Freestyle pilots steer small drones by the live picture, fly them through gaps and crash often. They buy from specialist hobby dealers, who want a ready-built 4-inch FPV quadcopter that needs few different spares on the shelf. A pilot must be able to change a broken arm at the field with hand tools, without disturbing the electronics.

The drone carries digital video, satellite positioning and a long-range radio link. It flies outdoors in dry weather and lands on grass or concrete. Battery, radio and goggles are sold apart.

The maker assembles by hand. It buys from job shops that cast, machine, form, cut, print and mould metals, plastics, rubber and composites, from board assemblers, and from catalogues.

| Item | Target or limit |
|---|---|
| Volume | 1,000 a year |
| Cost of all parts | 200 euros, for a shop price near 400 |
| Mass without battery | 160 g |
| Take-off mass with a 65 g pack | under 250 g, the legal class |
| Battery | four cells, 14.8 V, 65 to 100 g, XT30 plug |
| Swept outline and height | within 280 x 240 mm, 65 mm high |
| Propellers | 4 inch diameter, 2.5 inch pitch, 28,000 rpm at full throttle |
| Thrust to weight, 100 g pack | at least 4 |
| Cruising power | 60 W |
| Camera | 14 mm case; tilts from level to at least 35° up; bay wide enough for a 19 mm case later |
| Picture free of blades | 115° wide |
| Flat landing, 100 g pack | 20 g without damage |
| Board hole squares | 25.5 and 26.5 mm for the main boards; 16 and 20 mm for an extra board |

## Design

**What flying and crashing ask**

At 160 g plus a 100 g pack the drone weighs 2.55 N, so a ratio of 4 asks for about 2.6 N from each rotor. I size the structure for 3.5 N.

In a 20 g landing the pack presses on its deck with 0.1 × 9.81 × 20 = 20 N. Body and pack together, about 0.22 kg, put 43 N on the feet, or 11 N each. A crash has no upper limit, so I choose what gives way: an arm.

**Keeping the blades out of the picture**

The motors sit low, and the blades turn about 23 mm above the floor, level with the space between the decks. They must therefore pass beside a body 32 mm wide. With about 5.5 mm of air on each side, that puts the front motors 145 mm apart.

A square layout would also be 145 mm from front to rear. With 101.6 mm propellers that is 247 mm long, over the 240 limit. Its front motors would also stand almost level with the lens, leaving a clean picture of only about 94°.

I sweep the front arms 8° forward and the rear arms 51° back, with 110 mm between front and rear motors. The outline becomes 247 x 212 mm. At full camera tilt the lens is 22 mm ahead of the front motors, and their discs begin about 65° off straight ahead, so about 129° is clean. Front and rear blade tips pass 8.4 mm apart. With 105 mm between the motors the gap would be only 3.4 mm, and play in the arms could use up nearly all of it.

**Motors for 28,000 rpm**

With a thrust coefficient of 0.12, a propeller gives 0.12 × 1.225 × 467² × 0.1016⁴ = 3.4 N. With a power coefficient of 0.06 it takes about 81 W, or 0.028 N m.

A 1404 motor of 2,800 rpm per volt gives 3.4 mN m per ampere, so this needs about 8 A. The motor can hold 0.025 N m and reach 0.04, so full throttle is for bursts. Its back-EMF at 28,000 rpm is 10 V, which leaves 4.8 V of the pack for losses. Each speed controller is rated at 20 A.

Two blades take less power in cruise than three. Motors and propellers are catalogue units: a blade tip 0.4 mm thick is no job for a new mould at this volume.

**Arms that come off one at a time**

A bottom plate with its arms in one piece has fewer screws, but one broken arm scraps it. I use separate arms, clamped at their roots between two overlapping bottom plates.

Each arm has one screw of its own, running into a press nut. An open hook sits round the screw of a standoff 16 mm away. With the first screw out and the second eased, the arm swings out and unhooks. Hook and hole are 2.1 mm wide, and the standoff's screw can shift 0.1 mm in the plates. An arm can thus turn by (0.05 + 0.05 + 0.1) / 16, or about 0.7°, either way. That leaves about 6.9 mm between the blade tips, or 6.7 mm if both motors also shift 0.1 mm on their screws.

The arms are flat and have no countersinks, so a left arm turned over is a right arm. Two patterns cover all four.

**Aluminium or carbon sheet**

Plates and arms would weigh about 61 g in aluminium and 35 g in carbon laminate. But the laminate costs several times as much, wears cutters and needs its dust contained. I use it for the top plate and both bottom plates, which then weigh 17 g instead of 30. The arms, which pilots break and buy again, and the camera's side plates are aluminium 7075-T6.

The rear arm is the longer one, 7 x 3 mm in section. Under 3.5 N over 77 mm it rises 3.5 × 77³ / (3 × 72,000 × 15.75) = 0.5 mm. It yields at about 480 × 10.5 / 70 = 72 N at the motor. Alloy 6061 would yield at about 41 N. For bottom plates of aluminium I estimate 100 N at a rear motor. Laminate with fibres in four directions is about as strong, but it cracks at screw holes where aluminium would yield, so whether the rear arm goes first is to be tested. The front arm is shorter and yields at about 480 × 10.5 / 45 = 112 N, so whether it too goes before the plates is to be tested. If a plate goes first, that arm has to be narrowed.

Press tools for six outlines would not pay at one or two thousand blanks each. The sheets are routed and drilled in one set-up. The aluminium is then tumbled and anodised; the laminate's edges are sanded round and sealed, so that they don't cut the strap or the wires. A round cutter leaves no sharp inner corner, so the plates' outlines turn with a radius of at least 1 mm, and corners are relieved wherever a tab meets a slot.

**Decks and camera bay**

Both bottom plates and the top plate are 1.5 mm thick. The front plate lies under the arms and the rear plate over them. They overlap at the arm roots, and beyond these each covers only its own end. Six turned standoffs of 20 mm carry the top plate from the rear plate. Two of 24.5 mm reach down to the front plate at the nose, which makes the camera bay taller.

Top plate and pad share a waist that keeps the strap in place. Between the standoffs the top plate sees about 45 MPa from the 20 N pack load, where the laminate stands several hundred.

The camera hangs between two side plates with tabs in both decks. A nylon yoke fills the 20 mm bay around the 14 mm case. Two screws are pivot and clamp, and pegs in curved slots stop the tilt at 0 and 40°. At 20 g the 5 g camera pulls with about 5 N mm. Two screws clamping with 50 N each hold about 40 N mm at a friction of 0.2.

**A soft tail**

The GPS and video antenna stand out behind, where crashes reach them. Their mount and mast are moulded in TPU. The mount stretches over the rear standoffs, the GPS snaps in, and the mast bends and can be replaced alone. None of this needs glue.

**Boards and wiring**

Flight controller and four speed controllers share one 36 mm board of our own layout, so each edge can carry the pads for the motor it faces. It is turned 45°. Set square, its screws would land on the arm roots; turned, they fall between them. The video transmitter stands above it, both on silicone grommets.

Three leads run along each arm in a tied sleeve. Receiver, GPS and transmitter have keyed plugs; motor and battery leads are soldered. The battery lead leaves through a notch at the rear of the top plate.

**Building and repair**

Press nuts and board screws go into the rear plate first. Arms, front plate and standoffs follow, then motors, controller, receiver, tail, transmitter and camera bay. The top plate closes the body; pad, strap and propellers come last.

To change an arm, the pilot cuts one cable tie, moves the motor across on its leads, and works from below. A new motor needs a soldering iron.

**Check against the brief**

- Volume: not shown yet. The TPU moulds and the pad's die are the main special tools; the hours of hand assembly for 1,000 a year have to be worked out.
- Cost: not costed. Reversible aluminium arms and catalogue motors and propellers serve it; the three laminate plates add to it and have to be priced.
- Mass without battery: missed, at about 168 g: 49 for plates and arms, 42 for motors and propellers, 68 for the other pieces, and an estimated 9 for the wires and the parts on the controller board. Plates of aluminium would add 13 g. Another 8 g must come off before release. Laminate arms would save 32 × 26 / 61 = 14 g, but at about 55,000 MPa against 72,000 a rear arm would bend 1.5 × 72 / 55 = 2.0 mm in a 20 g landing, and the screw heads are only 2.2 mm up. The section and breaking load of such arms have to be worked out, and a complete drone weighed. The model doesn't have them.
- Under 250 g with a 65 g pack: 168 + 65 = 233 g by calculation. Part of that is estimated, so it counts as met only once a complete drone is weighed. With a 100 g pack it is about 270 g and leaves the class.
- Battery: met for four cells and plug: motors and video take the 16.8 V of a full pack, and the lead ends in an XT30. Full throttle draws about 4 × 8 = 32 A through an XT30 rated 30 A. The plug's heating in bursts is to be tested; if it gets too hot, the controller must cap the current, which costs some speed. The strap's hold on packs of 65 to 100 g is to be tested too.
- Outline and height: met, 247 x 212 mm, and 57 mm to the antenna, without a pack.
- Propellers and 28,000 rpm: size met; speed to be tested, with motor heat.
- Thrust to weight: 13.6 / 2.65 = 5.1 by calculation; to be tested.
- Cruise at 60 W: hovering needs 15 W ideally, about 44 W after losses, plus 6 W for video; to be tested.
- Camera tilt: met, 0 to 40°.
- Bay width: met, 20 mm. A case 19 mm tall would touch the top plate, 9.3 mm above the pivot, and needs side plates with a lower pivot.
- Clean picture: met, about 129° at the worst tilt.
- 20 g landing: to be tested. A rear arm bends about 1.5 mm under 11 N, leaving about 0.7 mm below the body's screw heads. The rubber feet shorten too; by how much has to be worked out, and they must be taller or harder if the heads would touch.
- Board patterns: met with slots, though the receiver must move before an extra board fits.
- Arm change at the field: to be tested. The thinnest M2 screws within tolerance could cut the tip gap to an estimated 5.3 mm. With the rear motors 5 mm further forward only 0.3 mm would be left, which is too little, as blades that touch shatter in flight. The gap is checked after each change.
- Few spares: two arm patterns, one motor and two hands of propeller serve all four corners.
- Video, positioning and radio: all fitted; the radio's range is to be tested.
- Weather and ground: the open boards suit dry weather only. With blades 23 mm up, take-off from grass is to be tested.



design.py (build123d, millimetres) builds the pieces and their assembly, and ends with product, the parts list, where each made piece names the folder of its shop programs. Its other words: bodies: what moves as one, the first standing still; joins: how the copies of a body hold; joints: a tree, each at 0 in the pose drawn; holds_by: the pair that keeps a setting, or hand, or load; stops: copies that meet at the end of a range; cables: drawn only; order: each copy with the way it comes from, and how far; show: about six seconds of the product at work; in_place: wound, tied or threaded where it sits; yearly: how many are made in a year; spec: the ratings, loads, sizes and flows of such a product; drives: what moves each axis; tools: tool points with their payload; balances: it walks, flies, swims or balances; tolerances: datums, sizes and fits that matter, by piece. Part 1 of 2:

FILE: design.py
"""4-inch deadcat freestyle FPV quadcopter. The nose points to -y, the aircraft's left is +x."""
from math import cos, degrees, pi, radians, sin, sqrt, tan

from build123d import *


# ---- Sheets and levels
FOOT_D, FOOT_H = 6, 5
FOOT_BORE = 3.8  # the motor screw under the foot comes out through it
ARM_T, TOP_T, SIDE_T, PAD_T = 3, 1.5, 1.5, 3
BOTTOM_T = 1.5
SHORT_POST = 20
LONG_POST = SHORT_POST + BOTTOM_T + ARM_T
ARM_Z = FOOT_H
LOWER_Z = ARM_Z - BOTTOM_T
MOTOR_Z = ARM_Z + ARM_T
DECK_Z = MOTOR_Z + BOTTOM_T
TOP_Z = DECK_Z + SHORT_POST
PAD_Z = TOP_Z + TOP_T
CORNER_R = 1  # least corner of a routed outline
M2, M2_PITCH, M2_CLEAR, M2_CLOSE, M2_CORE = 2, 0.4, 2.2, 2.1, 1.6

# ---- Standoffs, left side
POST_D, POST_THREAD, POST_DRILL, POST_CHAMFER = 4, 6, 7.6, 0.3
NOSE_POST, FRONT_POST, REAR_POST, TAIL_POST = (12.3, -73.7), (12.3, -48), (12.3, -2.3), (9.7, 37)

# ---- Arms, left side
FRONT_MOTOR, FRONT_SWEEP = (72.5, -52.5), -8
REAR_MOTOR, REAR_SWEEP = (71, 57.5), 51
ARM_W, MOTOR_PAD_W = 7, 15
MOTOR_PAD_FROM, MOTOR_PAD_TO, MOTOR_PAD_NECK, GUARD_TIP = -7, 5.5, -13.5, 13.9
GUARD_HOLE_AT, GUARD_HOLE_D, SHAFT_HOLE_D = 8.7, 3.2, 4
MOTOR_PCD = 9  # 1404 motor face: four M2 on a 9 mm circle
WAIST = 21.6
FRONT_LOCK, REAR_LOCK = (16.5, -32.5), (16.5, -17.9)  # the one screw of each arm
# An open hook sits round the standoff's screw, on the line from the arm's own screw, 16 away. Its flanks stop the arm both ways within 0.8 degrees,
# which leaves 6.9 of the 8.4 between the blade tips. With its own screw out and the other eased, the arm swings out and unhooks.
HOOK_L, HOOK_LEAD = 6, 0.6
PRESS_NUT_HOLE, PRESS_NUT_D, PRESS_NUT_H, PRESS_NUT_SHANK = 3.2, 4.4, 1, 1.3
KNURL_D = PRESS_NUT_HOLE + 0.08  # the nut's knurl cuts deeper into the plate than this

# ---- Board patterns: 25.5 and 26.5 mm squares turned 45 degrees at the centre, 16 and 20 mm squares on the rear deck
STACK_Y, STACK_SQUARES, STACK_TURN = -25.2, (25.5, 26.5), 45
STACK_SQUARE = STACK_SQUARES[0]  # the whoop pattern of controller and transmitter
KEY_HOLE_D = 3.2  # lets a key reach the stack screws through the lower plate
DECK_Y, DECK_SQUARES = 19, (16, 20)

# ---- Left halves of the plates: x, y and, where it is larger than CORNER_R, the corner's radius
TOP_EDGE = [(0, -65.3), (5.6, -68), (9.6, -77, 3), (15.6, -77, 3), (15.6, -61.5), (14.9, -60), (14.9, -53.5), (16.2, -51.5), (16.2, -38, 2), (14, -34.5),
            (14, -16.5), (16.2, -13, 2), (16.2, 5, 6), (12.7, 40.2, 2.8), (7, 40.2, 2.8), (5, 33.6, 2), (0, 32)]
BROW_WINDOW = [(0, -51), (4, -48.5), (4, -39.5), (0, -41.5)]
EYE_WINDOW = [(3.8, -54.5), (3.8, -58.5), (6, -60), (9.7, -58), (9.7, -55.3), (6.5, -52.8)]
STRAP_WINDOW = [(0, -36.5), (7.3, -33), (7.3, -18.5), (0, -14.5)]
MIDDLE_WINDOW = [(0, -8.8), (4.2, -10.5), (4.2, 5), (0, 7.5)]
TAIL_WINDOW = [(3.4, 13.3), (8, 10.7), (9.7, 12), (8.5, 28), (6.5, 29.2), (3.4, 27)]
PAD_EDGE = [(0, -42.3), (14, -35.5), (14, -16.5), (16.2, -13, 2), (16.2, -5.8), (9, -5.8, 3), (9, 1.2, 3), (16.2, 1.2), (16.2, 5, 6), (13.3, 33.6, 2),
            (5, 33.6, 2), (0, 32)]
LOWER_EDGE = [(0, -82, 4), (15.5, -76.5, 2), (15.5, -52.5, 6), (21.5, -47.8, 2), (24, -40.5, 2), (WAIST, -35.5, 8), (WAIST, -15, 20), (23.5, -6, 3),
              (17, 2, 3), (9, 2, 3), (5, -1.5, 3), (0, -1.5)]
NOSE_WINDOW = [(0, -75.5), (7.7, -75.5), (7.7, -71, 1.5), (0, -66, 2)]
CHIN_WINDOW = [(0, -61.5), (6.5, -65), (6.5, -53.5, 2), (0, -50, 2)]
BELLY_WINDOW = [(0, -38.2), (6, -38.2, 4), (11, -29, 6), (11, -21.4, 6), (6, -12.2, 4), (0, -12.2)]
UPPER_EDGE = [(0, -47.5), (7, -47.5, 2), (9.5, -51.2, 2), (15.3, -51.2, 3), (15.3, -44.5, 2), (20.8, -40, 3), (20.8, -31, 4), (WAIST, -28, 4), (WAIST, -22.4, 4),
              (20.8, -19.4, 4), (20.8, -10.4, 3), (15.3, -6, 2), (14.8, 11.5), (13, 13), (13, 16), (14, 17.5), (13.3, 31, 6), (12.6, 40.2, 2.8),
              (6.5, 40.2, 3), (4, 36.5, 2), (0, 36.5)]
DECK_WINDOW = [(0, 2, 2), (4, 6, 2), (4, 29, 2), (0, 33, 2)]

# ---- Camera bay: 20 wide, for a 19 mm micro camera
BAY_W, SIDE_L = 20, 14
PIVOT_Y, PIVOT_Z = -64.3, 20.2
TAB_L, TAB_LEAD, RELIEF_D = 5.5, 0.3, 1.3
TAB_PLAY = (0.1, 0.05)  # a side, across and along the slot
PINCH = 0.04  # the side plates' shoulders stand above the standoffs, so the top plate clamps them
TILT, TILT_LOW, TILT_HIGH = 25, 0, 40
PEG_D, PEG_AT, PEG_SLOT = 2.4, 4.4, 2.9  # a peg of the adapter runs in the slot above the pivot and ends the tilt
CAMERA_W, CAMERA_BACK, CAMERA_FRONT = 14, 5.5, 3.5
CAMERA_THREAD = 3  # M2 in a brass insert on each side of the case
COLLAR_D, COLLAR_TO, LENS_D, LENS_FROM, LENS_TO, BARREL_D, GLASS_D = 13.6, 6, 12.2, 8.7, 13.2, 9.5, 6
YOKE_T, YOKE_L, CHEEK_TOP = 1.6, 6, PEG_AT + 1.8

# ---- Motor 1404
MOTOR_H, BELL_D, BELL_FROM, BELL_TO, RING_T = 12, 18, 3.4, 9, 0.8
BASE_D, BASE_T, BASE_ARM_W, TUBE_D, TUBE_TOP = 13.6, 2.4, 4, 6, 8.6
STATOR_D, STATOR_H, STATOR_Z, TEETH, TOOTH_W, SHOE_T, YOKE_D = 14, 4, 4.2, 9, 1.4, 0.6, 7.6
POLES, MAGNET_ARC, MAGNET_H, AIR_GAP = 12, 26, 4.4, 0.2
BEARING_D, BEARING_H, RACE_D, SHAFT_D, STUB_D, STUB_H = 5, 2.5, 2.8, 2, 1.5, 4
SHIM_T, CLIP_D, CLIP_T, GROOVE_D = 0.2, 3.4, 0.3, 1.5
SPOKES, SPOKE_W, SEAT_D, RIM_D, RIM_TOP = 5, 1, 7.8, 15.4, 9.9
LEAD_D, LEAD_PITCH, LEAD_Z, LUG_AT = 1.1, 1.25, 1.05, -7

# ---- Propeller 4 x 2.5, T-mount: 1.5 mm bore and two M2 holes 5 mm apart
PROP_D, PROP_PITCH, HUB_D, HUB_H, HUB_BORE, PROP_SCREWS = 101.6, 63.5, 9.8, 5.5, 1.55, 5
ROOT_ANGLE, BLADE_Z, HUB_DRAFT, HUB_BAND = 23, 2.55, 1, 2.4  # band: the hub is straight where the blades join it
CORE_AT, CORE_D, CORE_DEPTH = 2.85, 2.2, 4.3  # two pockets core out the hub from below
TRAIL_T = 0.25  # thickness of the trailing edge
AEROFOIL = [(0.03, 0.47), (0.12, 0.83), (0.3, 1), (0.6, 0.76), (1, 0)]  # shares of the chord and of the thickness
# radius, leading edge, trailing edge, thickness, camber
BLADE = [(3.6, 2.6, -2.6, 2, 0.05), (7, 3.7, -3.3, 1.75, 0.15), (12, 5.4, -4.5, 1.45, 0.35), (18, 6.2, -5.3, 1.25, 0.5), (24, 6.2, -4.8, 1.1, 0.5),
         (30, 5.9, -4.1, 0.95, 0.45), (36, 5.5, -3.4, 0.8, 0.4), (42, 5, -2.6, 0.65, 0.3), (46, 4.5, -2.1, 0.55, 0.25), (49, 3.3, -1.8, 0.45, 0.1),
         (PROP_D / 2, 1, -1.6, 0.4, 0.05)]
PROP_TURNS = (0, 0, -34, 41)  # front left, front right, rear left, rear right

# ---- Sleeves and ties
SLEEVE_W, SLEEVE_H, SLEEVE_T, SLEEVE_FROM = 5.2, 2.1, 0.35, -8
FRONT_SLEEVE_TO, REAR_SLEEVE_TO = -49, -78
TIE_W, TIE_T, TIE_HEAD = 2.5, 0.7, (3.6, 4.4, 4.2)
FRONT_TIE, REAR_TIE, NOSE_TIE_X = -42.5, -67, 5.6

# ---- Centre stack
GROMMET_D, GROMMET_HOLE, GROMMET_FLANGE, NUT_AF, NUT_H = 4.5, 3, 2, 4, 1.6
BOARD_W, BOARD_T, BOARD_REACH = 36, 1.6, 21.8  # reach: from the middle to a cut corner
BOARD_Z = DECK_Z + NUT_H + GROMMET_FLANGE
GROMMET_H = BOARD_T + 2 * GROMMET_FLANGE
SPACER_D, SPACER_H = 4, 2  # between the grommets: 2 stays clear between the two boards' parts
VTX_W, VTX_Z = 32, BOARD_Z + GROMMET_H + SPACER_H
# Solder pads of the controller: distance from its middle, and places along one edge
PHASE_OUT, PHASE_PADS = 16.5, (-8.5, -4.55, -0.6)
BATTERY_OUT, BATTERY_PADS = 15.5, (4.5, 8.7)
SIGNAL_OUT, SIGNAL_PADS = 16.7, tuple(3 + 1.15 * k for k in range(8))
VIDEO_PADS = tuple(4.2 + 1.6 * k for k in range(4))  # further apart: one of them carries the pack's voltage
VTX_UFL, VTX_TAB, VTX_MIPI, VTX_SOCKET_X = (-1, -17.5), (5.5, 6), (-9, -2), -6
UFL_H, UFL_BASE, MIPI_SOCKET = 2, 4.5, (3, 8, 1.6)
# JST SH, 4 ways at 1 mm, on transmitter, receiver and GPS: width, depth and height
SH_SOCKET, SH_PLUG, SH_GRIP, SH_KEY, SH_PITCH, SH_TIGHT = (6, 4.25, 2.9), (5, 3.5, 1.9), (7, 1.5, 2.6), (0.6, 0.3), 1, 0.06
MODULE_T = 0.8  # the boards of receiver and GPS
RECEIVER, RECEIVER_AT, TAPE_T = (11, 18, 3), (8.5, 13), 1

# ---- T antenna
DIPOLE_Y, DIPOLE_SPAN, DIPOLE_SWEEP, DIPOLE_D = -78.3, 149, 5, 1.7
DIPOLE_BODY_D, DIPOLE_BODY_L, DIPOLE_CAP_D, DIPOLE_CAP_L = 5, 37, 3.3, 10.5
DIMPLE_D = 1

# ---- Tail mount, antenna mast, GPS and video antenna
GRIP = 0.2  # by which the TPU is stretched over standoffs, mast and antenna
DRAFT = 1
TAIL_SLEEVE_D, TAIL_BORE, TAIL_BAND = 6.6, POST_D - GRIP, 1.5  # band: the sleeves are straight where the mould parts
SHELF_END, SHELF_SLOPE, SHELF_W, SHELF_T = (69, 12.6), 20, 21, 6.5
SHELF_FROM, SHELF_TOP, SHOULDER_TO, SHOULDER_W = 33.2, 24, 47.8, 24.6
GPS_AT, GPS_W, PATCH_W, PATCH_T, POCKET_H = -11, 16, 15, 4, 3.4
LEDGE, HOLLOW_FROM, SHIELD = 1.2, 42.5, (12, 8, 1.6)  # the GPS lies on a ledge; its shield can and socket hang in a hollow below
CUP_AT, MAST_LEAN, CUP_D, CUP_H, CUP_FLOOR = (57, 42.8), 39, 18.6, 9.5, 1.5
STEM_D, STEM_L, STEM_FLARE, ROOT_D, ROOT_L, MAST_BOSS = 5, 24, 3, 8, 4, (8.2, 9.4)
STEM_BORE = 3.2  # the U.FL plug, 2.8 across its corners, goes through
SHANK_L, BARB, BARB_L = 5, 0.6, 2.5  # the mast snaps into the tail mount
SOCKET_W, BARB_ROOM, BARB_FROM = STEM_D - GRIP, 10, 35  # the socket is square, so that the mould's two halves make it; the barb has a room below it
ANTENNA_D, ANTENNA_H, ANTENNA_R, FERRULE_D = 15.4, 12.8, 4.5, 2.2

# ---- Battery lead
PLUG_AT, PLUG_YAW = (-1.8, 72.3, 33.3), -14
XT30, XT30_PINS, XT30_WELL = (10.2, 13.7, 5.2), 5, 6.5  # XT30 plug
XT30_GRIP, XT30_KEY, XT30_WALL = 5, 1.3, 0.6
CUP_L, SOLDER_CUP_D, POWER_D = 3, 2.2, 2.3
CAN_D, CAN_L, CAN_AT = 8, 12, (-5.5, -5.5)
SHRINK_T = 0.3
# along the lead, width, top, bottom, corner radius
SHRINK = [(XT30_GRIP, XT30[0], XT30[2] / 2, -XT30[2] / 2, 0.8), (-0.5, XT30[0], XT30[2] / 2, -XT30[2] / 2, 0.8), (-4.5, 10, 2, -9.7, 3), (-18, 10, 2, -9.7, 3),
          (-25, 8.4, 2.6, -5.5, 3)]

# ---- Strap, rolled up on the pad: its middle line as x, z
STRAP_W, STRAP_T = 13, 1.7
LABEL_L, LABEL_T, LABEL_SEAM = 29, 0.25, 0.6  # sewn round the tongue
BUCKLE_X, BUCKLE_WIRE, BUCKLE_H, BUCKLE_Z = -16.4, 1.5, 8.4, 32.8
STRAP_LINE = [(BUCKLE_X, TOP_Z - STRAP_T / 2), (15.1, TOP_Z - STRAP_T / 2, 1.2), (15.1, 37.5, 5), (4, 43.8, 14), (-11.5, 42.7, 1.1), (-11.5, 40.1, 1.1), (9.5, 38.9, 1.3),
              (9.5, 35.9, 1.3), (-3, PAD_Z + PAD_T + STRAP_T / 2 + 0.1, 20), (-18.1, 35.2, 1.6), (-18.1, 38.5, 4), (-12, 45.4, 7), (3, 46.3, 20), (17.5, 39, 14), (24.8, 31.5)]

UP = (Align.CENTER, Align.CENTER, Align.MIN)
DOWN = (Align.CENTER, Align.CENTER, Align.MAX)
STACK = Location((0, STACK_Y, 0), STACK_TURN)
STACK_HOLES = [(STACK * at).position for at in GridLocations(STACK_SQUARE, STACK_SQUARE, 2, 2).local_locations]
SHELF = Location((0, *SHELF_END), (-SHELF_SLOPE, 0, 0))
MAST = Location((0, *CUP_AT), (-MAST_LEAN, 0, 0))
MAST_SEAT = MAST * Pos(0, 0, -STEM_L)
GPS = SHELF * Pos(0, GPS_AT, -POCKET_H)
# The mouths of the signal sockets, each in its unit's axes: on the board's face, looking to +y
VTX_MOUTH = Location((VTX_SOCKET_X, VTX_W / 2, BOARD_T))
RECEIVER_MOUTH = Location((-RECEIVER[0] / 2, 0, MODULE_T), 90)
GPS_MOUTH = Location((0, -GPS_W / 2, 0), (180, 0, 0))
CAMERA = Location((0, PIVOT_Y, PIVOT_Z), (-TILT, 0, 0))
PLUG = Location(PLUG_AT, PLUG_YAW)
MOTORS = [Location((side * x, y, MOTOR_Z), 90 + side * (sweep - 90)) for (x, y), sweep in ((FRONT_MOTOR, FRONT_SWEEP), (REAR_MOTOR, REAR_SWEEP)) for side in (1, -1)]
ROTORS = [Location(motor.position, turn) for motor, turn in zip(MOTORS, PROP_TURNS)]


def pair(*points):
    """Each point of the left side with its twin on the right."""
    return [(side * x, *rest) for x, *rest in points for side in (1, -1)]


def whole(half):
    """A symmetric outline from its left half."""
    return half + [(-x, *rest) for x, *rest in reversed(half) if x]


def rounded_line(corners, closed=False):
    """The lines and arcs of a polyline through corners (x, y, radius)."""
    points, edges = [Vector(corner[:2]) for corner in corners], []
    for k in range(len(points)) if closed else range(1, len(points) - 1):
        at, radius = points[k], (*corners[k], CORNER_R)[2]
        back, on = (points[k - 1] - at).normalized(), (points[(k + 1) % len(points)] - at).normalized()
        half = radians(back.get_angle(on)) / 2
        edges.append(Edge.make_three_point_arc(at + back * radius / tan(half), at + (back + on).normalized() * radius * (1 / sin(half) - 1), at + on * radius / tan(half)))
    starts, ends = [arc @ 0 for arc in edges], [arc @ 1 for arc in edges]
    gaps = zip(ends, starts[1:] + starts[:1]) if closed else zip(points[:1] + ends, starts + points[-1:])
    return edges + [Edge.make_line(a, b) for a, b in gaps if (b - a).length > 1e-6]


def outline(corners):
    """A polygon with round corners."""
    if sum(a[0] * b[1] - a[1] * b[0] for a, b in zip(corners, corners[1:] + corners[:1])) < 0:
        corners = corners[::-1]
    with BuildSketch() as sketch:
        with BuildLine():
            add(rounded_line(corners, closed=True))
        make_face()
    return sketch.sketch


def symmetric(half):
    """A symmetric outline whose middle stays straight where the half ends square to the centre line."""
    ends = [end for end, beside in ((half[0], half[1]), (half[-1], half[-2])) if end[1] == beside[1]]
    return outline([corner for corner in whole(half) if corner not in ends])


def both(corners):
    """A window on the left and its twin on the right."""
    return [outline(corners), outline([(-x, *rest) for x, *rest in corners])]


def tab_slots():
    """The slots for the side plates' tabs. The corners are relieved sideways, so the ends stay whole."""
    width, length = SIDE_T + 2 * TAB_PLAY[0], TAB_L + 2 * TAB_PLAY[1]
    with BuildSketch() as slots:
        with Locations(*pair(((BAY_W + SIDE_T) / 2, PIVOT_Y))):
            Rectangle(width, length)
            with GridLocations(1, length - RELIEF_D, 1, 2):
                SlotCenterToCenter(width, RELIEF_D)
    return slots.sketch


def board_slots(y, squares, turn, width):
    """Four slots that take both of two square board patterns."""
    small, large = squares
    with BuildSketch() as slots:
        with Locations((0, y)), PolarLocations((small + large) / 2 / sqrt(2), 4, 45 + turn):
            SlotCenterToCenter((large - small) / sqrt(2), width)
    return slots.sketch


def battery_windows():
    """The windows that top plate and pad share."""
    return [symmetric(STRAP_WINDOW), symmetric(MIDDLE_WINDOW), *both(TAIL_WINDOW)]


def make_top_plate():
    with BuildPart() as plate:
        with BuildSketch():
            add(symmetric(TOP_EDGE))
            add([symmetric(BROW_WINDOW), *both(EYE_WINDOW), *battery_windows(), tab_slots()], mode=Mode.SUBTRACT)
        extrude(amount=TOP_T)
        with Locations(*pair(NOSE_POST, FRONT_POST, REAR_POST, TAIL_POST)):
            Hole(M2_CLEAR / 2)
    return plate.part


def make_front_bottom_plate():
    with BuildPart() as plate:
        with BuildSketch():
            add(symmetric(LOWER_EDGE))
            add([symmetric(NOSE_WINDOW), symmetric(CHIN_WINDOW), symmetric(BELLY_WINDOW), tab_slots()], mode=Mode.SUBTRACT)
        extrude(amount=BOTTOM_T)
        with Locations(*pair(NOSE_POST, FRONT_POST, REAR_POST, FRONT_LOCK, REAR_LOCK)):
            Hole(M2_CLEAR / 2)
        with Locations(*STACK_HOLES):
            Hole(KEY_HOLE_D / 2)
    return plate.part


def make_rear_bottom_plate():
    with BuildPart() as plate:
        with BuildSketch():
            add(symmetric(UPPER_EDGE))
            add([symmetric(BELLY_WINDOW), symmetric(DECK_WINDOW)], mode=Mode.SUBTRACT)
            add([board_slots(STACK_Y, STACK_SQUARES, STACK_TURN, M2_CLEAR), board_slots(DECK_Y, DECK_SQUARES, 0, M2_CLEAR)], mode=Mode.SUBTRACT)
        extrude(amount=BOTTOM_T)
        with Locations(*pair(FRONT_POST, REAR_POST, TAIL_POST)):
            Hole(M2_CLEAR / 2)
        with Locations(*pair(FRONT_LOCK, REAR_LOCK)):
            Hole(PRESS_NUT_HOLE / 2)
    return plate.part


def arm(motor, sweep, flares, root, post, lock):
    """An arm as it lies on the left; turned over, it fits the right. flares: where its two edges begin to widen."""
    end = Location((*motor, 0), sweep)
    hook = Location(Plane((*post, 0), x_dir=Vector(post) - Vector(lock), z_dir=(0, 0, 1)))
    edge = [(MOTOR_PAD_NECK, ARM_W / 2, 8), (MOTOR_PAD_FROM, MOTOR_PAD_W / 2, 3), (MOTOR_PAD_TO, MOTOR_PAD_W / 2, 2)]
    blade = [(flares[0], -ARM_W / 2, 4), *[(s, -t, r) for s, t, r in edge], (GUARD_TIP, 0, 2), *edge[::-1], (flares[1], ARM_W / 2, 4)]
    corners = [(*tuple((end * Pos(s, t)).position)[:2], r) for s, t, r in blade] + root
    with BuildPart() as body:
        with BuildSketch() as plan:
            add(outline(corners))
            with Locations(hook):
                SlotCenterPoint((HOOK_L / 2, 0), (0, 0), M2_CLOSE, mode=Mode.SUBTRACT)
            fillet(plan.vertices().sort_by_distance((hook * Pos(HOOK_L / 2, 0)).position)[:2], HOOK_LEAD)
        extrude(amount=ARM_T)
        with Locations(lock):
            Hole(M2_CLOSE / 2)
        with Locations(end):
            Hole(SHAFT_HOLE_D / 2)
            with PolarLocations(MOTOR_PCD / 2, 4, 45):
                Hole(M2_CLEAR / 2)
            with Locations((GUARD_HOLE_AT, 0)):
                Hole(GUARD_HOLE_D / 2)
    return body.part


def make_front_arm():
    root = [(WAIST, -36, 8), (WAIST, -28.6), (13.2, -28.6, 2), (7.2, -44, 4), (7.2, -51), (16, -51.6, 3)]
    return arm(FRONT_MOTOR, FRONT_SWEEP, (-52.5, -45), root, FRONT_POST, FRONT_LOCK)


def make_rear_arm():
    root = [(17, 3, 10), (7, 1), (7, -7, 4), (13.2, -21.8, 2), (WAIST, -21.8), (WAIST, -14.5, 24)]
    return arm(REAR_MOTOR, REAR_SWEEP, (-74, -70), root, REAR_POST, REAR_LOCK)


def make_side_plate():
    """x runs to the rear, y up; the pivot is the origin."""
    low, high = ARM_Z - PIVOT_Z, TOP_Z + PINCH - PIVOT_Z
    play = degrees((PEG_SLOT - PEG_D) / 2 / PEG_AT)
    with BuildPart() as plate:
        with BuildSketch() as side:
            with Locations((0, (low + high) / 2)):
                RectangleRounded(SIDE_L, high - low, CORNER_R)
                with GridLocations(TAB_L + RELIEF_D, high - low, 2, 2):
                    Circle(RELIEF_D / 2, mode=Mode.SUBTRACT)
            with Locations((0, low - BOTTOM_T)):
                Rectangle(TAB_L, PAD_Z - LOWER_Z, align=(Align.CENTER, Align.MIN))
            levels = side.vertices().group_by(Axis.Y)
            chamfer(levels[0] + levels[-1], TAB_LEAD)
            with BuildLine(mode=Mode.PRIVATE) as swing:
                CenterArc((0, 0), PEG_AT, 90 - TILT_HIGH + play, TILT_HIGH - TILT_LOW - 2 * play)
            SlotArc(swing.edge(), PEG_SLOT, mode=Mode.SUBTRACT)
        extrude(amount=SIDE_T)
        Hole(M2_CLEAR / 2)
    return plate.part


def standoff(length):
    with BuildPart() as post:
        Cylinder(POST_D / 2, length, align=UP)
        chamfer(post.edges().filter_by(GeomType.CIRCLE), POST_CHAMFER)
        for face in (Plane.XY, Plane((0, 0, length), z_dir=(0, 0, -1))):
            with Locations(face):
                Cylinder(M2 / 2, POST_THREAD, align=UP, mode=Mode.SUBTRACT)
                Cylinder(M2_CORE / 2, POST_DRILL, align=UP, mode=Mode.SUBTRACT)
    return post.part


def make_short_standoff():
    return standoff(SHORT_POST)


def make_long_standoff():
    return standoff(LONG_POST)


def make_battery_pad():
    with BuildPart() as pad:
        with BuildSketch():
            add(symmetric(PAD_EDGE))
            add(battery_windows(), mode=Mode.SUBTRACT)
        extrude(amount=PAD_T)
    return pad.part


# ---- Propellers: a catalogue size, sold in pairs and replaced after crashes
def blade_point(row, hand, share):
    """A point of the blade's middle surface at one radius, a share of the chord behind the leading edge; hand 1 turns anticlockwise."""
    r, lead, trail, _, camber = row
    slope = min(PROP_PITCH / (2 * pi * r), tan(radians(ROOT_ANGLE)))
    y = lead + share * (trail + TRAIL_T / 2 - lead)
    return Vector(r, hand * y, BLADE_Z + slope * y + 4 * camber * share * (1 - share))


def blade_section(row, hand):
    lead, trail = blade_point(row, hand, 0), blade_point(row, hand, 1)
    ahead = (lead - trail).normalized()
    up = Vector(hand, 0, 0).cross(ahead)
    back, face = ([blade_point(row, hand, share) + up * side * (full * row[3] + share ** 2 * TRAIL_T) / 2 for share, full in AEROFOIL] for side in (1, -1))
    with BuildLine() as section:
        Spline(*back[::-1], lead, *face)
        ThreePointArc(face[-1], trail - ahead * TRAIL_T / 2, back[-1])
    return Face(section.wire())


def propeller(hand):
    with BuildPart() as blade:
        loft([blade_section(row, hand) for row in BLADE])
    with BuildPart() as prop:
        with BuildSketch(Plane.XZ):
            low, high, lean = BLADE_Z - HUB_BAND / 2, BLADE_Z + HUB_BAND / 2, tan(radians(HUB_DRAFT))
            Polygon((0, 0), (HUB_D / 2 - lean * low, 0), (HUB_D / 2, low), (HUB_D / 2, high), (HUB_D / 2 - lean * (HUB_H - high), HUB_H), (0, HUB_H), align=None)
        revolve(axis=Axis.Z)
        with PolarLocations(0, 2):
            add(blade.part)
        Hole(HUB_BORE / 2)
        with PolarLocations(PROP_SCREWS / 2, 2):
            Hole(M2_CLEAR / 2)
        with BuildSketch(), PolarLocations(CORE_AT, 2, 90):
            Circle(CORE_D / 2)
        extrude(amount=CORE_DEPTH, taper=HUB_DRAFT, mode=Mode.SUBTRACT)
    return prop.part


def make_propeller_cw():
    return propeller(-1)


def make_propeller_ccw():
    return propeller(1)


def make_camera_adapter():
    """A yoke that widens the 14 mm camera to the bay; the pivot is the x axis, the lens looks to -y."""
    with BuildPart() as yoke:
        with BuildSketch(Plane.YZ):
            SlotOverall(2 * CHEEK_TOP, YOKE_L, rotation=90)
            with Locations((0, -(CAMERA_W / 2 + YOKE_T) / 2)):
                Rectangle(YOKE_L, CAMERA_W / 2 + YOKE_T)
        extrude(amount=BAY_W / 2, both=True)
        fillet(yoke.edges().filter_by(Axis.Y).group_by(Axis.Z)[0], YOKE_T)
        Box(CAMERA_W, 4 * CAMERA_BACK, CAMERA_W, mode=Mode.SUBTRACT)
        with BuildSketch(Plane.YZ):
            Circle(M2_CLEAR / 2)
        extrude(amount=BAY_W, both=True, mode=Mode.SUBTRACT)
        for side in (1, -1):
            with Locations(Plane((side * BAY_W / 2, 0, PEG_AT), z_dir=(side, 0, 0))):
                Cylinder(PEG_D / 2, SIDE_T, align=UP)
    return yoke.part


def side_point(place, y, z):
    """A point of the centre plane, given in the axes of place, as the frame's y and z."""
    return tuple((place * Pos(0, y, z)).position)[1:]


def shelf_top():
    """The shelf's upper outline from the side: level between the sleeves, then sloping to its end."""
    return [(SHELF_FROM, SHELF_TOP), (SHELF_END[0] - (SHELF_TOP - SHELF_END[1]) / tan(radians(SHELF_SLOPE)), SHELF_TOP), SHELF_END]


def gps_pocket():
    """The side walls lap over the GPS board and close on its patch; the front wall stands upright."""
    with BuildPart() as pocket:
        with BuildSketch(Plane(GPS)):
            RectangleRounded(GPS_W, GPS_W, 1)
        extrude(amount=MODULE_T)
        for height in (0, SHELF_T):
            with BuildSketch(Plane(GPS).offset(height)), Locations((0, GPS_W / 2)):
                RectangleRounded(PATCH_W + 2 * height * tan(radians(DRAFT)), GPS_W + height * tan(radians(SHELF_SLOPE + 2 * DRAFT)), 1, align=(Align.CENTER, Align.MAX))
        loft()
    return pocket.part


def shelf_hollow(width, start, end, ceiling):
    """A room in the shelf's underside, up to a slanted ceiling."""
    floor = DECK_Z - SHELF_T
    with BuildPart() as hollow:
        with BuildSketch(Plane.XY.offset(floor)), Locations((0, (start + end) / 2)):
            RectangleRounded(width, end - start, 1.5)
        extrude(amount=SHELF_TOP - floor, taper=DRAFT)
        split(bisect_by=ceiling, keep=Keep.BOTTOM)
    return hollow.part


def make_tail_mount():
    """Sleeves for the tail standoffs, the GPS shelf, and the socket of the antenna mast; drawn in the frame's axes."""
    lean, low, high = tan(radians(DRAFT)), SHELF_TOP - TAIL_BAND, SHELF_TOP + TAIL_BAND
    with BuildPart() as sleeve:
        with BuildSketch(Plane.XZ):
            Polygon((0, DECK_Z), (TAIL_SLEEVE_D / 2 - lean * (low - DECK_Z), DECK_Z), (TAIL_SLEEVE_D / 2, low), (TAIL_SLEEVE_D / 2, high),
                    (TAIL_SLEEVE_D / 2 - lean * (TOP_Z - high), TOP_Z), (0, TOP_Z), align=None)
        revolve(axis=Axis.Z)
    with BuildPart() as boss:
        with BuildSketch(Plane(MAST_SEAT.position + (0, 0, ROOT_D / 2 * sin(radians(MAST_LEAN))))):
            RectangleRounded(*MAST_BOSS, 2.5)
        extrude(amount=-SHELF_T, taper=-DRAFT)
        split(bisect_by=Plane(MAST_SEAT), keep=Keep.BOTTOM)
    with BuildPart() as mount:
        with BuildSketch(Plane.XY.offset(SHELF_TOP)):
            add(outline(whole([(TAIL_POST[0] - 2, SHELF_FROM + 0.5), (SHOULDER_W / 2, TAIL_POST[1] + 0.5), (SHOULDER_W / 2, SHOULDER_TO - 1.5, 1.5), (SHELF_W / 2, SHOULDER_TO),
                               (SHELF_W / 2, SHELF_END[0] + 0.5, 2)])))
        extrude(amount=-SHELF_TOP, taper=DRAFT)
        with BuildSketch(Plane.YZ):
            Polygon(*shelf_top(), side_point(SHELF, 0, -SHELF_T), side_point(SHELF, (SHELF_FROM - SHELF_END[0]) / cos(radians(SHELF_SLOPE)), -SHELF_T), align=None)
        extrude(amount=SHOULDER_W, both=True, mode=Mode.INTERSECT)
        add(boss.part)
        with Locations(*pair(TAIL_POST)):
            add(sleeve.part)
        with Locations(MAST_SEAT):
            Box(SOCKET_W, SOCKET_W, SHANK_L, align=DOWN, mode=Mode.SUBTRACT)
        with Locations(*pair((*TAIL_POST, DECK_Z))):
            Cylinder(TAIL_BORE / 2, SHORT_POST, align=UP, mode=Mode.SUBTRACT)
        add(gps_pocket(), mode=Mode.SUBTRACT)
        add(shelf_hollow(GPS_W - 2 * LEDGE, HOLLOW_FROM, side_point(GPS, GPS_W / 2 - LEDGE, 0)[0], Plane(GPS)), mode=Mode.SUBTRACT)
        add(shelf_hollow(BARB_ROOM, BARB_FROM, SHOULDER_TO, Plane(MAST_SEAT).offset(-SHANK_L)), mode=Mode.SUBTRACT)
    return mount.part


def make_antenna_mast():
    """The cup of the video antenna on a stem that bends in a crash; the cup's underside is z = 0."""
    stem, cup, neck = STEM_D / 2, CUP_D / 2, -STEM_L - SHANK_L
    floor, mouth = ANTENNA_D / 2 - GRIP, (ANTENNA_D - GRIP) / 2
    with BuildPart() as mast:
        with BuildSketch(Plane.XZ):
            with BuildLine():
                Polyline((stem, ROOT_L - STEM_L), (stem, -STEM_FLARE))
                TangentArc((stem, -STEM_FLARE), (stem + STEM_FLARE, 0), tangent=(0, 1))
                FilletPolyline((stem + STEM_FLARE, 0), (cup, 0), (cup, CUP_H), radius=0.8)
                Polyline((cup, CUP_H), (mouth + 0.4, CUP_H), (mouth, CUP_H - 0.4), (floor, CUP_FLOOR), (STEM_BORE / 2 + 0.5, CUP_FLOOR), (STEM_BORE / 2, CUP_FLOOR - 0.5),
                         (STEM_BORE / 2, neck - BARB_L), (stem - 0.3, neck - BARB_L), (stem + BARB, neck - 0.5), (stem + BARB, neck), (stem, neck), (stem, -STEM_L),
                         (ROOT_D / 2, -STEM_L), (ROOT_D / 2, 0.8 - STEM_L))
                TangentArc((stem, ROOT_L - STEM_L), (ROOT_D / 2, 0.8 - STEM_L), tangent=(0, -1))
            make_face()
        revolve(axis=Axis.Z)
    return mast.part


# ---- Controller: flight controller and four speed controllers on one board
def make_controller_board():
    with BuildPart() as board:
        with BuildSketch():
            Rectangle(BOARD_W, BOARD_W)
            Rectangle(2 * BOARD_REACH, 2 * BOARD_REACH, rotation=45, mode=Mode.INTERSECT)
            with GridLocations(STACK_SQUARE, STACK_SQUARE, 2, 2):
                Circle(GROMMET_HOLE / 2, mode=Mode.SUBTRACT)
        extrude(amount=BOARD_T)
    return board.part


# ---- The motor's parts, bought as one unit; the mounting face is z = 0, the leads leave to -x
def ring(outer, inner, height):
    with BuildPart() as part:
        Cylinder(outer / 2, height, align=UP)
        Hole(inner / 2)
    return part.part


def make_motor_base():
    with BuildPart() as base:
        with BuildSketch():
            Circle(YOKE_D / 2)
            with PolarLocations(0, 2, 45, 180):
                SlotOverall(BASE_D, BASE_ARM_W)
        extrude(amount=BASE_T)
        Cylinder(TUBE_D / 2 + 0.3, STATOR_Z, align=UP)
        Cylinder(TUBE_D / 2, TUBE_TOP, align=UP)
        Hole(BEARING_D / 2 - 0.5)
        with Locations((0, 0, 0), (0, 0, TUBE_TOP - BEARING_H)):
            Cylinder(BEARING_D / 2, BEARING_H, align=UP, mode=Mode.SUBTRACT)
        with PolarLocations(MOTOR_PCD / 2, 4, 45):
            Cylinder(M2 / 2, BASE_T, align=UP, mode=Mode.SUBTRACT)
    return base.part


def make_stator_core():
    with BuildPart() as core:
        with BuildSketch(Plane.XY.offset(STATOR_Z)):
            Circle(STATOR_D / 2)
            Circle(STATOR_D / 2 - SHOE_T, mode=Mode.SUBTRACT)
            with PolarLocations(STATOR_D / 2, TEETH, 180 / TEETH):
                Rectangle(3 * SHOE_T, 1, mode=Mode.SUBTRACT)
            with PolarLocations((STATOR_D - SHOE_T) / 4, TEETH):
                Rectangle((STATOR_D - SHOE_T) / 2, TOOTH_W)
            Circle(YOKE_D / 2)
            Circle(TUBE_D / 2, mode=Mode.SUBTRACT)
        extrude(amount=STATOR_H)
    return core.part


def make_stator_winding():
    middle = STATOR_Z + STATOR_H / 2
    with BuildPart() as coil:
        for radius, build in ((YOKE_D / 2 + 0.1, 0.6), (STATOR_D / 2 - 1, 1.2)):
            with BuildSketch(Plane.YZ.offset(radius)), Locations((0, middle)):
                RectangleRounded(TOOTH_W + 2 * build, STATOR_H + 2 * build, build + 0.3)
        loft()
        with Locations((0, 0, middle)):
            Box(STATOR_D, TOOTH_W, STATOR_H, mode=Mode.SUBTRACT)
    with BuildPart() as winding:
        with PolarLocations(0, TEETH):
            add(coil.part)
        with BuildSketch(Plane.XY.offset(BASE_T + 0.5)):  # the links from coil to coil
            Circle(STATOR_D / 2 - 1.4)
            Circle(YOKE_D / 2 + 0.7, mode=Mode.SUBTRACT)
        extrude(amount=0.8)
        with Locations((LUG_AT + 0.6, 0, LEAD_Z - LEAD_D / 2)):  # the three sleeved joints to the leads
            Box(1.2, 3 * LEAD_PITCH, BASE_T, align=UP)
        with Locations((LUG_AT + 1.3, 0, BASE_T + 0.3)):
            Box(1.6, LEAD_PITCH, 0.4, align=UP)
    return winding.part


def make_bell_cap():
    inside = BELL_D / 2 - RING_T
    with BuildPart() as cap:
        with BuildSketch(Plane.XZ):
            Polygon((SHAFT_D / 2, TUBE_TOP), (RACE_D / 2, TUBE_TOP), (RACE_D / 2, 9.5), (SEAT_D / 2, 9.6), (RIM_D / 2 - 1.2, 9.7), (RIM_D / 2, BELL_TO), (RIM_D / 2, BELL_TO - 0.6),
                    (inside, BELL_TO - 0.6), (inside, BELL_TO), (BELL_D / 2, BELL_TO), (BELL_D / 2, RIM_TOP - 0.4), (BELL_D / 2 - 0.4, RIM_TOP), (RIM_D / 2, RIM_TOP),
                    (RIM_D / 2 - 1.5, 10.8), (SEAT_D / 2, MOTOR_H - 0.6), (SEAT_D / 2, MOTOR_H), (SHAFT_D / 2, MOTOR_H), align=None)
        revolve(axis=Axis.Z)
        with BuildSketch() as vents:
            Circle(RIM_D / 2 - 0.1)
            Circle(SEAT_D / 2 + 0.1, mode=Mode.SUBTRACT)
            with PolarLocations(RIM_D / 4, SPOKES, 18):
                Rectangle(RIM_D / 2, SPOKE_W, mode=Mode.SUBTRACT)
            fillet(vents.vertices(), 0.8)
        extrude(amount=MOTOR_H, mode=Mode.SUBTRACT)
        with PolarLocations(PROP_SCREWS / 2, 2):
            Hole(M2 / 2)
    return cap.part


def make_bell_ring():
    return ring(BELL_D, BELL_D - 2 * RING_T, BELL_TO - BELL_FROM)


def make_magnet():
    inner = STATOR_D / 2 + AIR_GAP
    with BuildPart() as magnet:
        with BuildSketch(Plane.XZ), Locations((inner, STATOR_Z + STATOR_H / 2)):
            Rectangle(BELL_D / 2 - RING_T - inner, MAGNET_H, align=(Align.MIN, Align.CENTER))
        revolve(axis=Axis.Z, revolution_arc=MAGNET_ARC)
    return magnet.part


def make_motor_shaft():
    with BuildPart() as shaft:
        with Locations((0, 0, MOTOR_H)):
            Cylinder(SHAFT_D / 2, MOTOR_H + SHIM_T, align=DOWN)
            Cylinder(STUB_D / 2, STUB_H, align=UP)
        with Locations((0, 0, -SHIM_T)):
            Cylinder(GROOVE_D / 2, CLIP_T, align=DOWN)
        with Locations((0, 0, -SHIM_T - CLIP_T)):
            Cylinder(SHAFT_D / 2, 0.5, align=DOWN)
        chamfer(shaft.edges().group_by(Axis.Z)[-1], 0.3)
    return shaft.part


def make_bearing_outer():
    """Outer ring with balls and shields of an MR52ZZ, 2 x 5 x 2.5."""
    return ring(BEARING_D, RACE_D + 0.1, BEARING_H)


def make_bearing_inner():
    return ring(RACE_D, SHAFT_D, BEARING_H)


def make_shaft_shim():
    return ring(CLIP_D, SHAFT_D, SHIM_T)


def make_shaft_clip():
    with BuildPart() as clip:
        Cylinder(CLIP_D / 2, CLIP_T, align=UP)
        Hole(GROOVE_D / 2)
        with Locations((CLIP_D / 2, 0)):
            Box(CLIP_D, GROOVE_D - 0.3, CLIP_T, align=UP, mode=Mode.SUBTRACT)
    return clip.part


# ---- Other bought parts
def screw(length, head, height, key, dome=0, flange=0):
    """An M2 socket screw: a cap head, or with dome a button head, which may stand on a flange."""
    with BuildPart() as part:
        Cylinder(head / 2, height, align=UP)
        fillet(part.edges().group_by(Axis.Z)[-1], dome or 0.25)
        if flange:
            Cylinder(flange / 2, 0.35, align=UP)
        Cylinder(M2 / 2, length, align=DOWN)
        chamfer(part.edges().group_by(Axis.Z)[0], 0.24)
        with BuildSketch(Plane.XY.offset(height)):
            RegularPolygon(key / 2, 6, major_radius=False)
        extrude(amount=-0.55 * height, mode=Mode.SUBTRACT)
    return part.part


def make_cap_screw(length):
    return screw(length, 3.8, 2, 1.5)


def make_button_screw(length):
    return screw(length, 3.5, 1.2, 1.3, dome=0.85)


def make_flange_screw(length):
    return screw(length, 3.6, 1.3, 1.3, dome=0.85, flange=4.8)


def make_nut():
    with BuildPart() as nut:
        with BuildSketch():
            RegularPolygon(NUT_AF / 2, 6, major_radius=False)
        extrude(amount=NUT_H)
        Hole(M2 / 2)
    return nut.part


def make_press_nut():
    with BuildPart() as nut:
        Cylinder(PRESS_NUT_D / 2, PRESS_NUT_H, align=UP)
        Cylinder(KNURL_D / 2, PRESS_NUT_SHANK, align=DOWN)
        chamfer(nut.edges().group_by(Axis.Z)[0], 0.2)
        Hole(M2 / 2)
    return nut.part


def make_grommet():
    with BuildPart() as grommet:
        with Locations((0, 0, 0), (0, 0, GROMMET_FLANGE + BOARD_T)):
            Cylinder(GROMMET_D / 2, GROMMET_FLANGE, align=UP)
        fillet(grommet.edges().filter_by(GeomType.CIRCLE), 0.4)
        Cylinder(GROMMET_HOLE / 2, GROMMET_H, align=UP)
        Hole(M2 / 2 + 0.05)
    return grommet.part


def make_stack_spacer():
    return ring(SPACER_D, M2_CLEAR, SPACER_H)


def make_foot():
    with BuildPart() as foot:
        Cylinder(FOOT_D / 2, FOOT_H, align=DOWN)
        fillet(foot.edges().group_by(Axis.Z)[0], 1)
        Hole(FOOT_BORE / 2)
    return foot.part


def wire_sleeve(to):
    with BuildPart() as sleeve:
        with BuildSketch(Plane.YZ.offset(SLEEVE_FROM)), Locations((0, SLEEVE_H / 2)):
            RectangleRounded(SLEEVE_W, SLEEVE_H, 0.8)
            RectangleRounded(SLEEVE_W - 2 * SLEEVE_T, SLEEVE_H - 2 * SLEEVE_T, 0.45, mode=Mode.SUBTRACT)
        extrude(amount=to - SLEEVE_FROM)
    return sleeve.part


def make_front_sleeve():
    return wire_sleeve(FRONT_SLEEVE_TO)


def make_rear_sleeve():
    return wire_sleeve(REAR_SLEEVE_TO)


def cable_tie(bundle, head):
    """A tie drawn round the outline bundle (y, z), with its head on the +y side at the place head."""
    with BuildPart() as tie:
        with BuildSketch(Plane.YZ):
            add(outline(bundle))
            offset(amount=TIE_T)
            add(outline(bundle), mode=Mode.SUBTRACT)
        extrude(amount=TIE_W / 2, both=True)
        with BuildSketch(Plane.XZ.offset(-head[0])), Locations((0, head[1])):
            RectangleRounded(*TIE_HEAD[1:], 0.8)
        extrude(amount=-TIE_HEAD[0])
    return tie.part


def make_arm_tie():
    bundle = [(ARM_W / 2 + 0.05, -ARM_T, 0.1), (ARM_W / 2 + 0.05, 0.2, 0.5), (SLEEVE_W / 2, SLEEVE_H, 0.8)]
    return cable_tie(bundle + [(-y, z, r) for y, z, r in bundle[::-1]], (ARM_W / 2 + 0.3, 0.2))


def make_nose_tie():
    r = DIPOLE_BODY_D / 2
    return cable_tie([(r + 0.3, -BOTTOM_T, 0.1), (r + 0.3, 2 * r, r), (-r - 0.1, 2 * r, r), (-r - 0.1, -BOTTOM_T, 0.1)], (r + 0.6, 2.4))


def make_t_antenna():
    reach, half = (DIPOLE_SPAN - DIPOLE_BODY_L) / 2, DIPOLE_BODY_L / 2
    with BuildPart() as element:
        with BuildSketch() as cap:
            with Locations((reach - DIPOLE_CAP_L / 2, 0)):
                RectangleRounded(DIPOLE_CAP_L, DIPOLE_CAP_D, 1.2)
            with Locations((reach / 2 - 2, 0)):
                Rectangle(reach, DIPOLE_D)
            split(bisect_by=Plane.XZ)
        revolve(axis=Axis.X)
    with BuildPart() as antenna:
        with BuildSketch():
            Polygon(*whole([(half, 0), (half, 1.7), (12, 2.2), (12, 1.9), (8, DIPOLE_BODY_D / 2)]), align=None)
        revolve(axis=Axis.X)
        with BuildSketch(Plane.XY.offset(-DIPOLE_BODY_D / 2)):
            add(outline(whole([(0, -4.3, 2), (4.1, -2.8), (4.1, 2.8), (1.5, 4.5)])))
        extrude(amount=DIPOLE_BODY_D)
        with Locations((0, 1.2, DIPOLE_BODY_D / 2), (0, -2.4, DIPOLE_BODY_D / 2)):
            Hole(DIMPLE_D / 2, 0.6)
        with Locations(*[Location((side * half, 0, 0), 90 - side * (90 + DIPOLE_SWEEP)) for side in (1, -1)]):
            add(element.part)
    return antenna.part


def make_camera_case():
    with BuildPart() as case:
        with BuildSketch(Plane.XZ.offset(-CAMERA_BACK)):
            RectangleRounded(CAMERA_W, CAMERA_W, 2.5)
        extrude(amount=CAMERA_BACK + CAMERA_FRONT)
        with BuildSketch(Plane.XZ):
            Circle(COLLAR_D / 2)
        extrude(amount=COLLAR_TO)
        chamfer(case.edges().group_by(Axis.Y)[0], 0.6)
        with Locations(*[Plane((side * CAMERA_W / 2, 0, 0), z_dir=(side, 0, 0)) for side in (1, -1)]):
            Cylinder(M2 / 2, CAMERA_THREAD, align=DOWN, mode=Mode.SUBTRACT)
    return case.part


def make_camera_lens():
    with BuildPart() as lens:
        with BuildSketch():
            Polygon((0, -LENS_TO), (GLASS_D / 4, 0.1 - LENS_TO), (GLASS_D / 2, 0.6 - LENS_TO), (GLASS_D / 2 + 0.4, -LENS_TO), (LENS_D / 2 - 1, -LENS_TO), (LENS_D / 2, 1 - LENS_TO),
                    (LENS_D / 2, -LENS_FROM - 1), (BARREL_D / 2, -LENS_FROM), (BARREL_D / 2, -COLLAR_TO - 1.5), (LENS_D / 2 - 0.4, -COLLAR_TO - 1.5), (LENS_D / 2 - 0.4, -COLLAR_TO),
                    (0, -COLLAR_TO), align=None)
        revolve(axis=Axis.Y)
    return lens.part


def signal_key():
    """The nose of a signal plug, with the two rails that key it, as it lies in its socket."""
    with BuildPart() as nose:
        with BuildSketch(Plane.XZ), Locations((0, SH_SOCKET[2] / 2)):
            Rectangle(SH_PLUG[0], SH_PLUG[2])
            with Locations((0, -(SH_PLUG[2] + SH_KEY[1]) / 2)), GridLocations(SH_PLUG[0] - SH_KEY[0], 1, 2, 1):
                Rectangle(*SH_KEY)
        extrude(amount=SH_PLUG[1])
    return nose.part

def signal_socket():
    with BuildPart() as socket:
        Box(*SH_SOCKET, align=(Align.CENTER, Align.MAX, Align.MIN))
        add(signal_key(), mode=Mode.SUBTRACT)
    return socket.part


def make_signal_plug():
    with BuildPart() as plug:
        add(signal_key())
        chamfer(plug.edges().group_by(Axis.Y)[0].group_by(Axis.Z)[-1], 0.3)
        with Locations((0, 0, SH_SOCKET[2] / 2)):
            Box(*SH_GRIP, align=(Align.CENTER, Align.MIN, Align.CENTER))
            Box(SH_PLUG[0] + SH_TIGHT, SH_GRIP[1], SH_PITCH, align=(Align.CENTER, Align.MAX, Align.CENTER))  # the friction lock
    return plug.part


def make_video_transmitter():
    with BuildPart() as unit:
        with BuildSketch():
            RectangleRounded(VTX_W, VTX_W, (VTX_W - STACK_SQUARE) / 2)
            with Locations(VTX_UFL):
                RectangleRounded(*VTX_TAB, 1)
            with GridLocations(STACK_SQUARE, STACK_SQUARE, 2, 2):
                Circle(GROMMET_HOLE / 2, mode=Mode.SUBTRACT)
        extrude(amount=BOARD_T)
        with Locations(VTX_MOUTH):
            add(signal_socket())
        with Locations((3.5, 3.5, BOARD_T)):
            Box(14, 14, 1.4, align=UP)  # shield over the radio
        with Locations((*VTX_MIPI, BOARD_T)):
            Box(*MIPI_SOCKET, align=UP)
        with Locations((6, -9.5, BOARD_T), (-8, 8, BOARD_T)):
            Box(4, 4, 1.8, align=UP)  # coils of its converters
        Box(12, 12, 0.8, align=DOWN)  # video processor
    return unit.part


def make_antenna_plug():
    """U.FL socket on its gilt land, and plug."""
    with BuildPart() as plug:
        Box(UFL_BASE, UFL_BASE, 0.4, align=UP)
        Cylinder(1.1, UFL_H, align=UP)
        with Locations((1.4, 0, UFL_H)):
            Box(2.8, 1.4, 1.2, align=DOWN)
    return plug.part


def make_video_antenna():
    with BuildPart() as antenna:
        Cylinder(ANTENNA_D / 2, ANTENNA_H, align=UP)
        fillet(antenna.edges().group_by(Axis.Z)[-1], ANTENNA_R)
        Cylinder(FERRULE_D / 2, 4, align=DOWN)
    return antenna.part


def make_gps_board():
    with BuildPart() as board:
        with BuildSketch():
            RectangleRounded(GPS_W, GPS_W, 1)
        extrude(amount=MODULE_T)
        with Locations((0, 1.5)):
            Box(*SHIELD, align=DOWN)
        with Locations(GPS_MOUTH):
            add(signal_socket())
    return board.part


def make_gps_patch():
    with BuildPart() as patch:
        with BuildSketch():
            RectangleRounded(PATCH_W, PATCH_W, 1.5)
        extrude(amount=PATCH_T)
    return patch.part


def make_gps_electrode():
    with BuildPart() as electrode:
        Box(PATCH_W - 3.5, PATCH_W - 3.5, 0.1, align=UP)
        with Locations((0, 1.2)):
            Cylinder(1, 0.5, align=UP)  # feed pin
    return electrode.part


def make_receiver():
    with BuildPart() as receiver:
        Box(*RECEIVER, align=UP)
        fillet(receiver.edges().filter_by(Axis.Y), MODULE_T)
        with Locations(RECEIVER_MOUTH):
            Box(*SH_SOCKET, align=(Align.CENTER, Align.MAX, Align.MIN), mode=Mode.SUBTRACT)
            add(signal_socket())
    return receiver.part


def make_receiver_tape():
    with BuildPart() as tape:
        Box(RECEIVER[0] - 2, RECEIVER[1] - 3, TAPE_T, align=UP)
    return tape.part


def make_battery_plug():
    """The pins point to +y, the solder cups to -y. Two corners of the shroud are cut off at the minus pin."""
    width, length, height = XT30
    x, z = width / 2, height / 2
    shroud = outline([(x, -z, 0.8), (x, z, 0.8), (XT30_KEY - x, z, 0.8), (-x, z - XT30_KEY, 0.8), (-x, XT30_KEY - z, 0.8), (XT30_KEY - x, -z, 0.8)])
    with BuildPart() as plug:
        with BuildSketch(Plane.XZ):
            RectangleRounded(width, height, 0.8)
        extrude(amount=-XT30_GRIP)
        with Locations((0, XT30_GRIP / 2, 0)), GridLocations(1, 1.4, 1, 3), Locations((0, 0, z), (0, 0, -z)):  # finger grooves
            Box(width - 3, 0.6, 0.6, mode=Mode.SUBTRACT)
        with BuildSketch(Plane.XZ.offset(-XT30_GRIP)):
            add(shroud)
        extrude(amount=XT30_GRIP - length)
        with BuildSketch(Plane.XZ.offset(-length)):
            add(shroud)
            offset(amount=-XT30_WALL)
            with GridLocations(XT30_PINS, 1, 2, 1):
                Circle(1, mode=Mode.SUBTRACT)
        extrude(amount=XT30_WELL, mode=Mode.SUBTRACT)
        with BuildSketch(Plane.XZ), GridLocations(XT30_PINS, 1, 2, 1):
            Circle(SOLDER_CUP_D / 2)
        extrude(amount=CUP_L)
    return plug.part


def make_capacitor():
    """In the plug's axes, with its legs bent up to the solder cups."""
    y, z = CAN_AT
    with BuildPart() as capacitor:
        with BuildSketch(Plane.XZ.offset(-y)), Locations((0, z)):
            Circle(CAN_D / 2)
        extrude(amount=CAN_L)
        fillet(capacitor.edges().filter_by(GeomType.CIRCLE), 0.6)
        for side in (1, -1):
            with BuildSketch(Plane.YZ.offset(side * XT30_PINS / 2)):
                Polygon((y - 1, z + 1), (y + 1.2, z + 1), (-2, -SOLDER_CUP_D / 2), (-2.7, -SOLDER_CUP_D / 2), (y + 0.8, z + 1.6), (y - 1, z + 1.6), align=None)
            extrude(amount=0.3, both=True)
    return capacitor.part


def make_lead_sleeve():
    with BuildPart() as sleeve:
        for wall, mode in ((SHRINK_T, Mode.ADD), (0, Mode.SUBTRACT)):
            for y, width, top, bottom, radius in SHRINK:
                with BuildSketch(Plane.XZ.offset(-y)), Locations((0, (top + bottom) / 2)):
                    RectangleRounded(width + 2 * wall, top - bottom + 2 * wall, radius + wall)
            loft(ruled=True, mode=mode)
    return sleeve.part


def make_strap():
    line = Wire(rounded_line(STRAP_LINE))
    with BuildPart() as strap:
        with BuildSketch(Plane.XZ):
            add(line.offset_2d(STRAP_T / 2, side=Side.BOTH).edges())
            make_face()
        extrude(amount=STRAP_W / 2, both=True)
        with BuildSketch(Plane.XZ):
            add(line.trim(1 - LABEL_L / line.length, 1 - 2 * LABEL_SEAM / line.length).offset_2d(STRAP_T / 2 + LABEL_T, side=Side.BOTH).edges())
            make_face()
        extrude(amount=STRAP_W / 2 - LABEL_SEAM, both=True)
        with BuildSketch(Plane.XY.offset(PAD_Z)), Locations((STRAP_LINE[-1][0] + STRAP_T / 2, 0)):  # the rounded tongue
            Rectangle(STRAP_W / 2, STRAP_W, align=(Align.MAX, Align.CENTER))
            with Locations((-STRAP_W / 2, 0)):
                Circle(STRAP_W / 2, mode=Mode.SUBTRACT)
        extrude(amount=STRAP_W, both=True, mode=Mode.SUBTRACT)
        add(make_buckle(), mode=Mode.SUBTRACT)
    return strap.part


def make_buckle():
    with BuildPart() as buckle:
        with BuildLine(Plane.YZ.offset(BUCKLE_X)) as wire:
            FilletPolyline(*[(side * (STRAP_W / 2 + 1.5), BUCKLE_Z + rise * BUCKLE_H / 2) for side, rise in ((1, 1), (-1, 1), (-1, -1), (1, -1))], radius=1.4, close=True)
        with BuildSketch(Plane(wire.wire() @ 0, z_dir=wire.wire() % 0)):
            Circle(BUCKLE_WIRE / 2)
        sweep(path=wire.wire())
    return buckle.part


# ---- Cable ways
def way(place, point, heading):
    """A point and a heading, given in the axes of place, in the frame's axes."""
    at = (place * Pos(*point)).position
    return ["frame", list(at), list(((place * Pos(Vector(point) + Vector(heading))).position - at).normalized())]


def cable(d, colour, *through):
    return {"d": d, "finish": f"{colour} silicone", "through": list(through)}


FRAME = Location()
EDGES = [STACK * Pos(0, 0, BOARD_Z + BOARD_T) * Rot(0, 0, turn) for turn in (270, 180, 0, 90)]  # the controller's edge that faces each motor
VTX_TOP = STACK * Pos(0, 0, VTX_Z + BOARD_T)
UFL = VTX_TOP * Location((*VTX_UFL, 0), 70)
SIGNAL_PLUGS = [STACK * Pos(0, 0, VTX_Z) * VTX_MOUTH, Location((*RECEIVER_AT, DECK_Z + TAPE_T)) * RECEIVER_MOUTH, GPS * GPS_MOUTH]
RECEIVER_Z = DECK_Z + TAPE_T + RECEIVER[2] / 2
WIRE_D, COAX_D, MIPI_T = 0.7, 1.1, 0.6
SIGNAL_COLOURS = ("red", "black", "yellow", "blue")


def motor_leads():
    return [cable(LEAD_D, "black", way(motor, (LUG_AT, k * LEAD_PITCH, LEAD_Z), (-1, 0, 0)), way(motor, (to - 0.5, k * LEAD_PITCH, LEAD_Z), (-1, 0, 0)),
                  way(edge, (PHASE_OUT + 2, pad + 1.4, LEAD_D / 2), (-1, -0.7, 0)), way(edge, (PHASE_OUT, pad, LEAD_D / 2), (-1, -0.7, 0)))
            for motor, edge, to in zip(MOTORS, EDGES, (FRONT_SLEEVE_TO, FRONT_SLEEVE_TO, REAR_SLEEVE_TO, REAR_SLEEVE_TO)) for k, pad in zip((-1, 0, 1), PHASE_PADS)]


def battery_leads():
    return [cable(POWER_D, colour, way(EDGES[2], (BATTERY_OUT, pad, POWER_D / 2), (1, 1, 0)), way(FRAME, (5.7 + 1.4 * side, 6, 18.5), (-0.1, 1, 0.3)),
                  way(FRAME, (1.5 + 1.3 * side, 30, 26), (-0.3, 1, 0.35)), way(FRAME, (-3.2 + 1.4 * side, 40, 31), (-0.55, 1, 0.45)),
                  way(PLUG, (1.25 * side, -20, 0), (0, 1, 0)), way(PLUG, (side * XT30_PINS / 2, -CUP_L, 0), (0, 1, 0)))
            for colour, pad, side in zip(("red", "black"), BATTERY_PADS, (1, -1))]
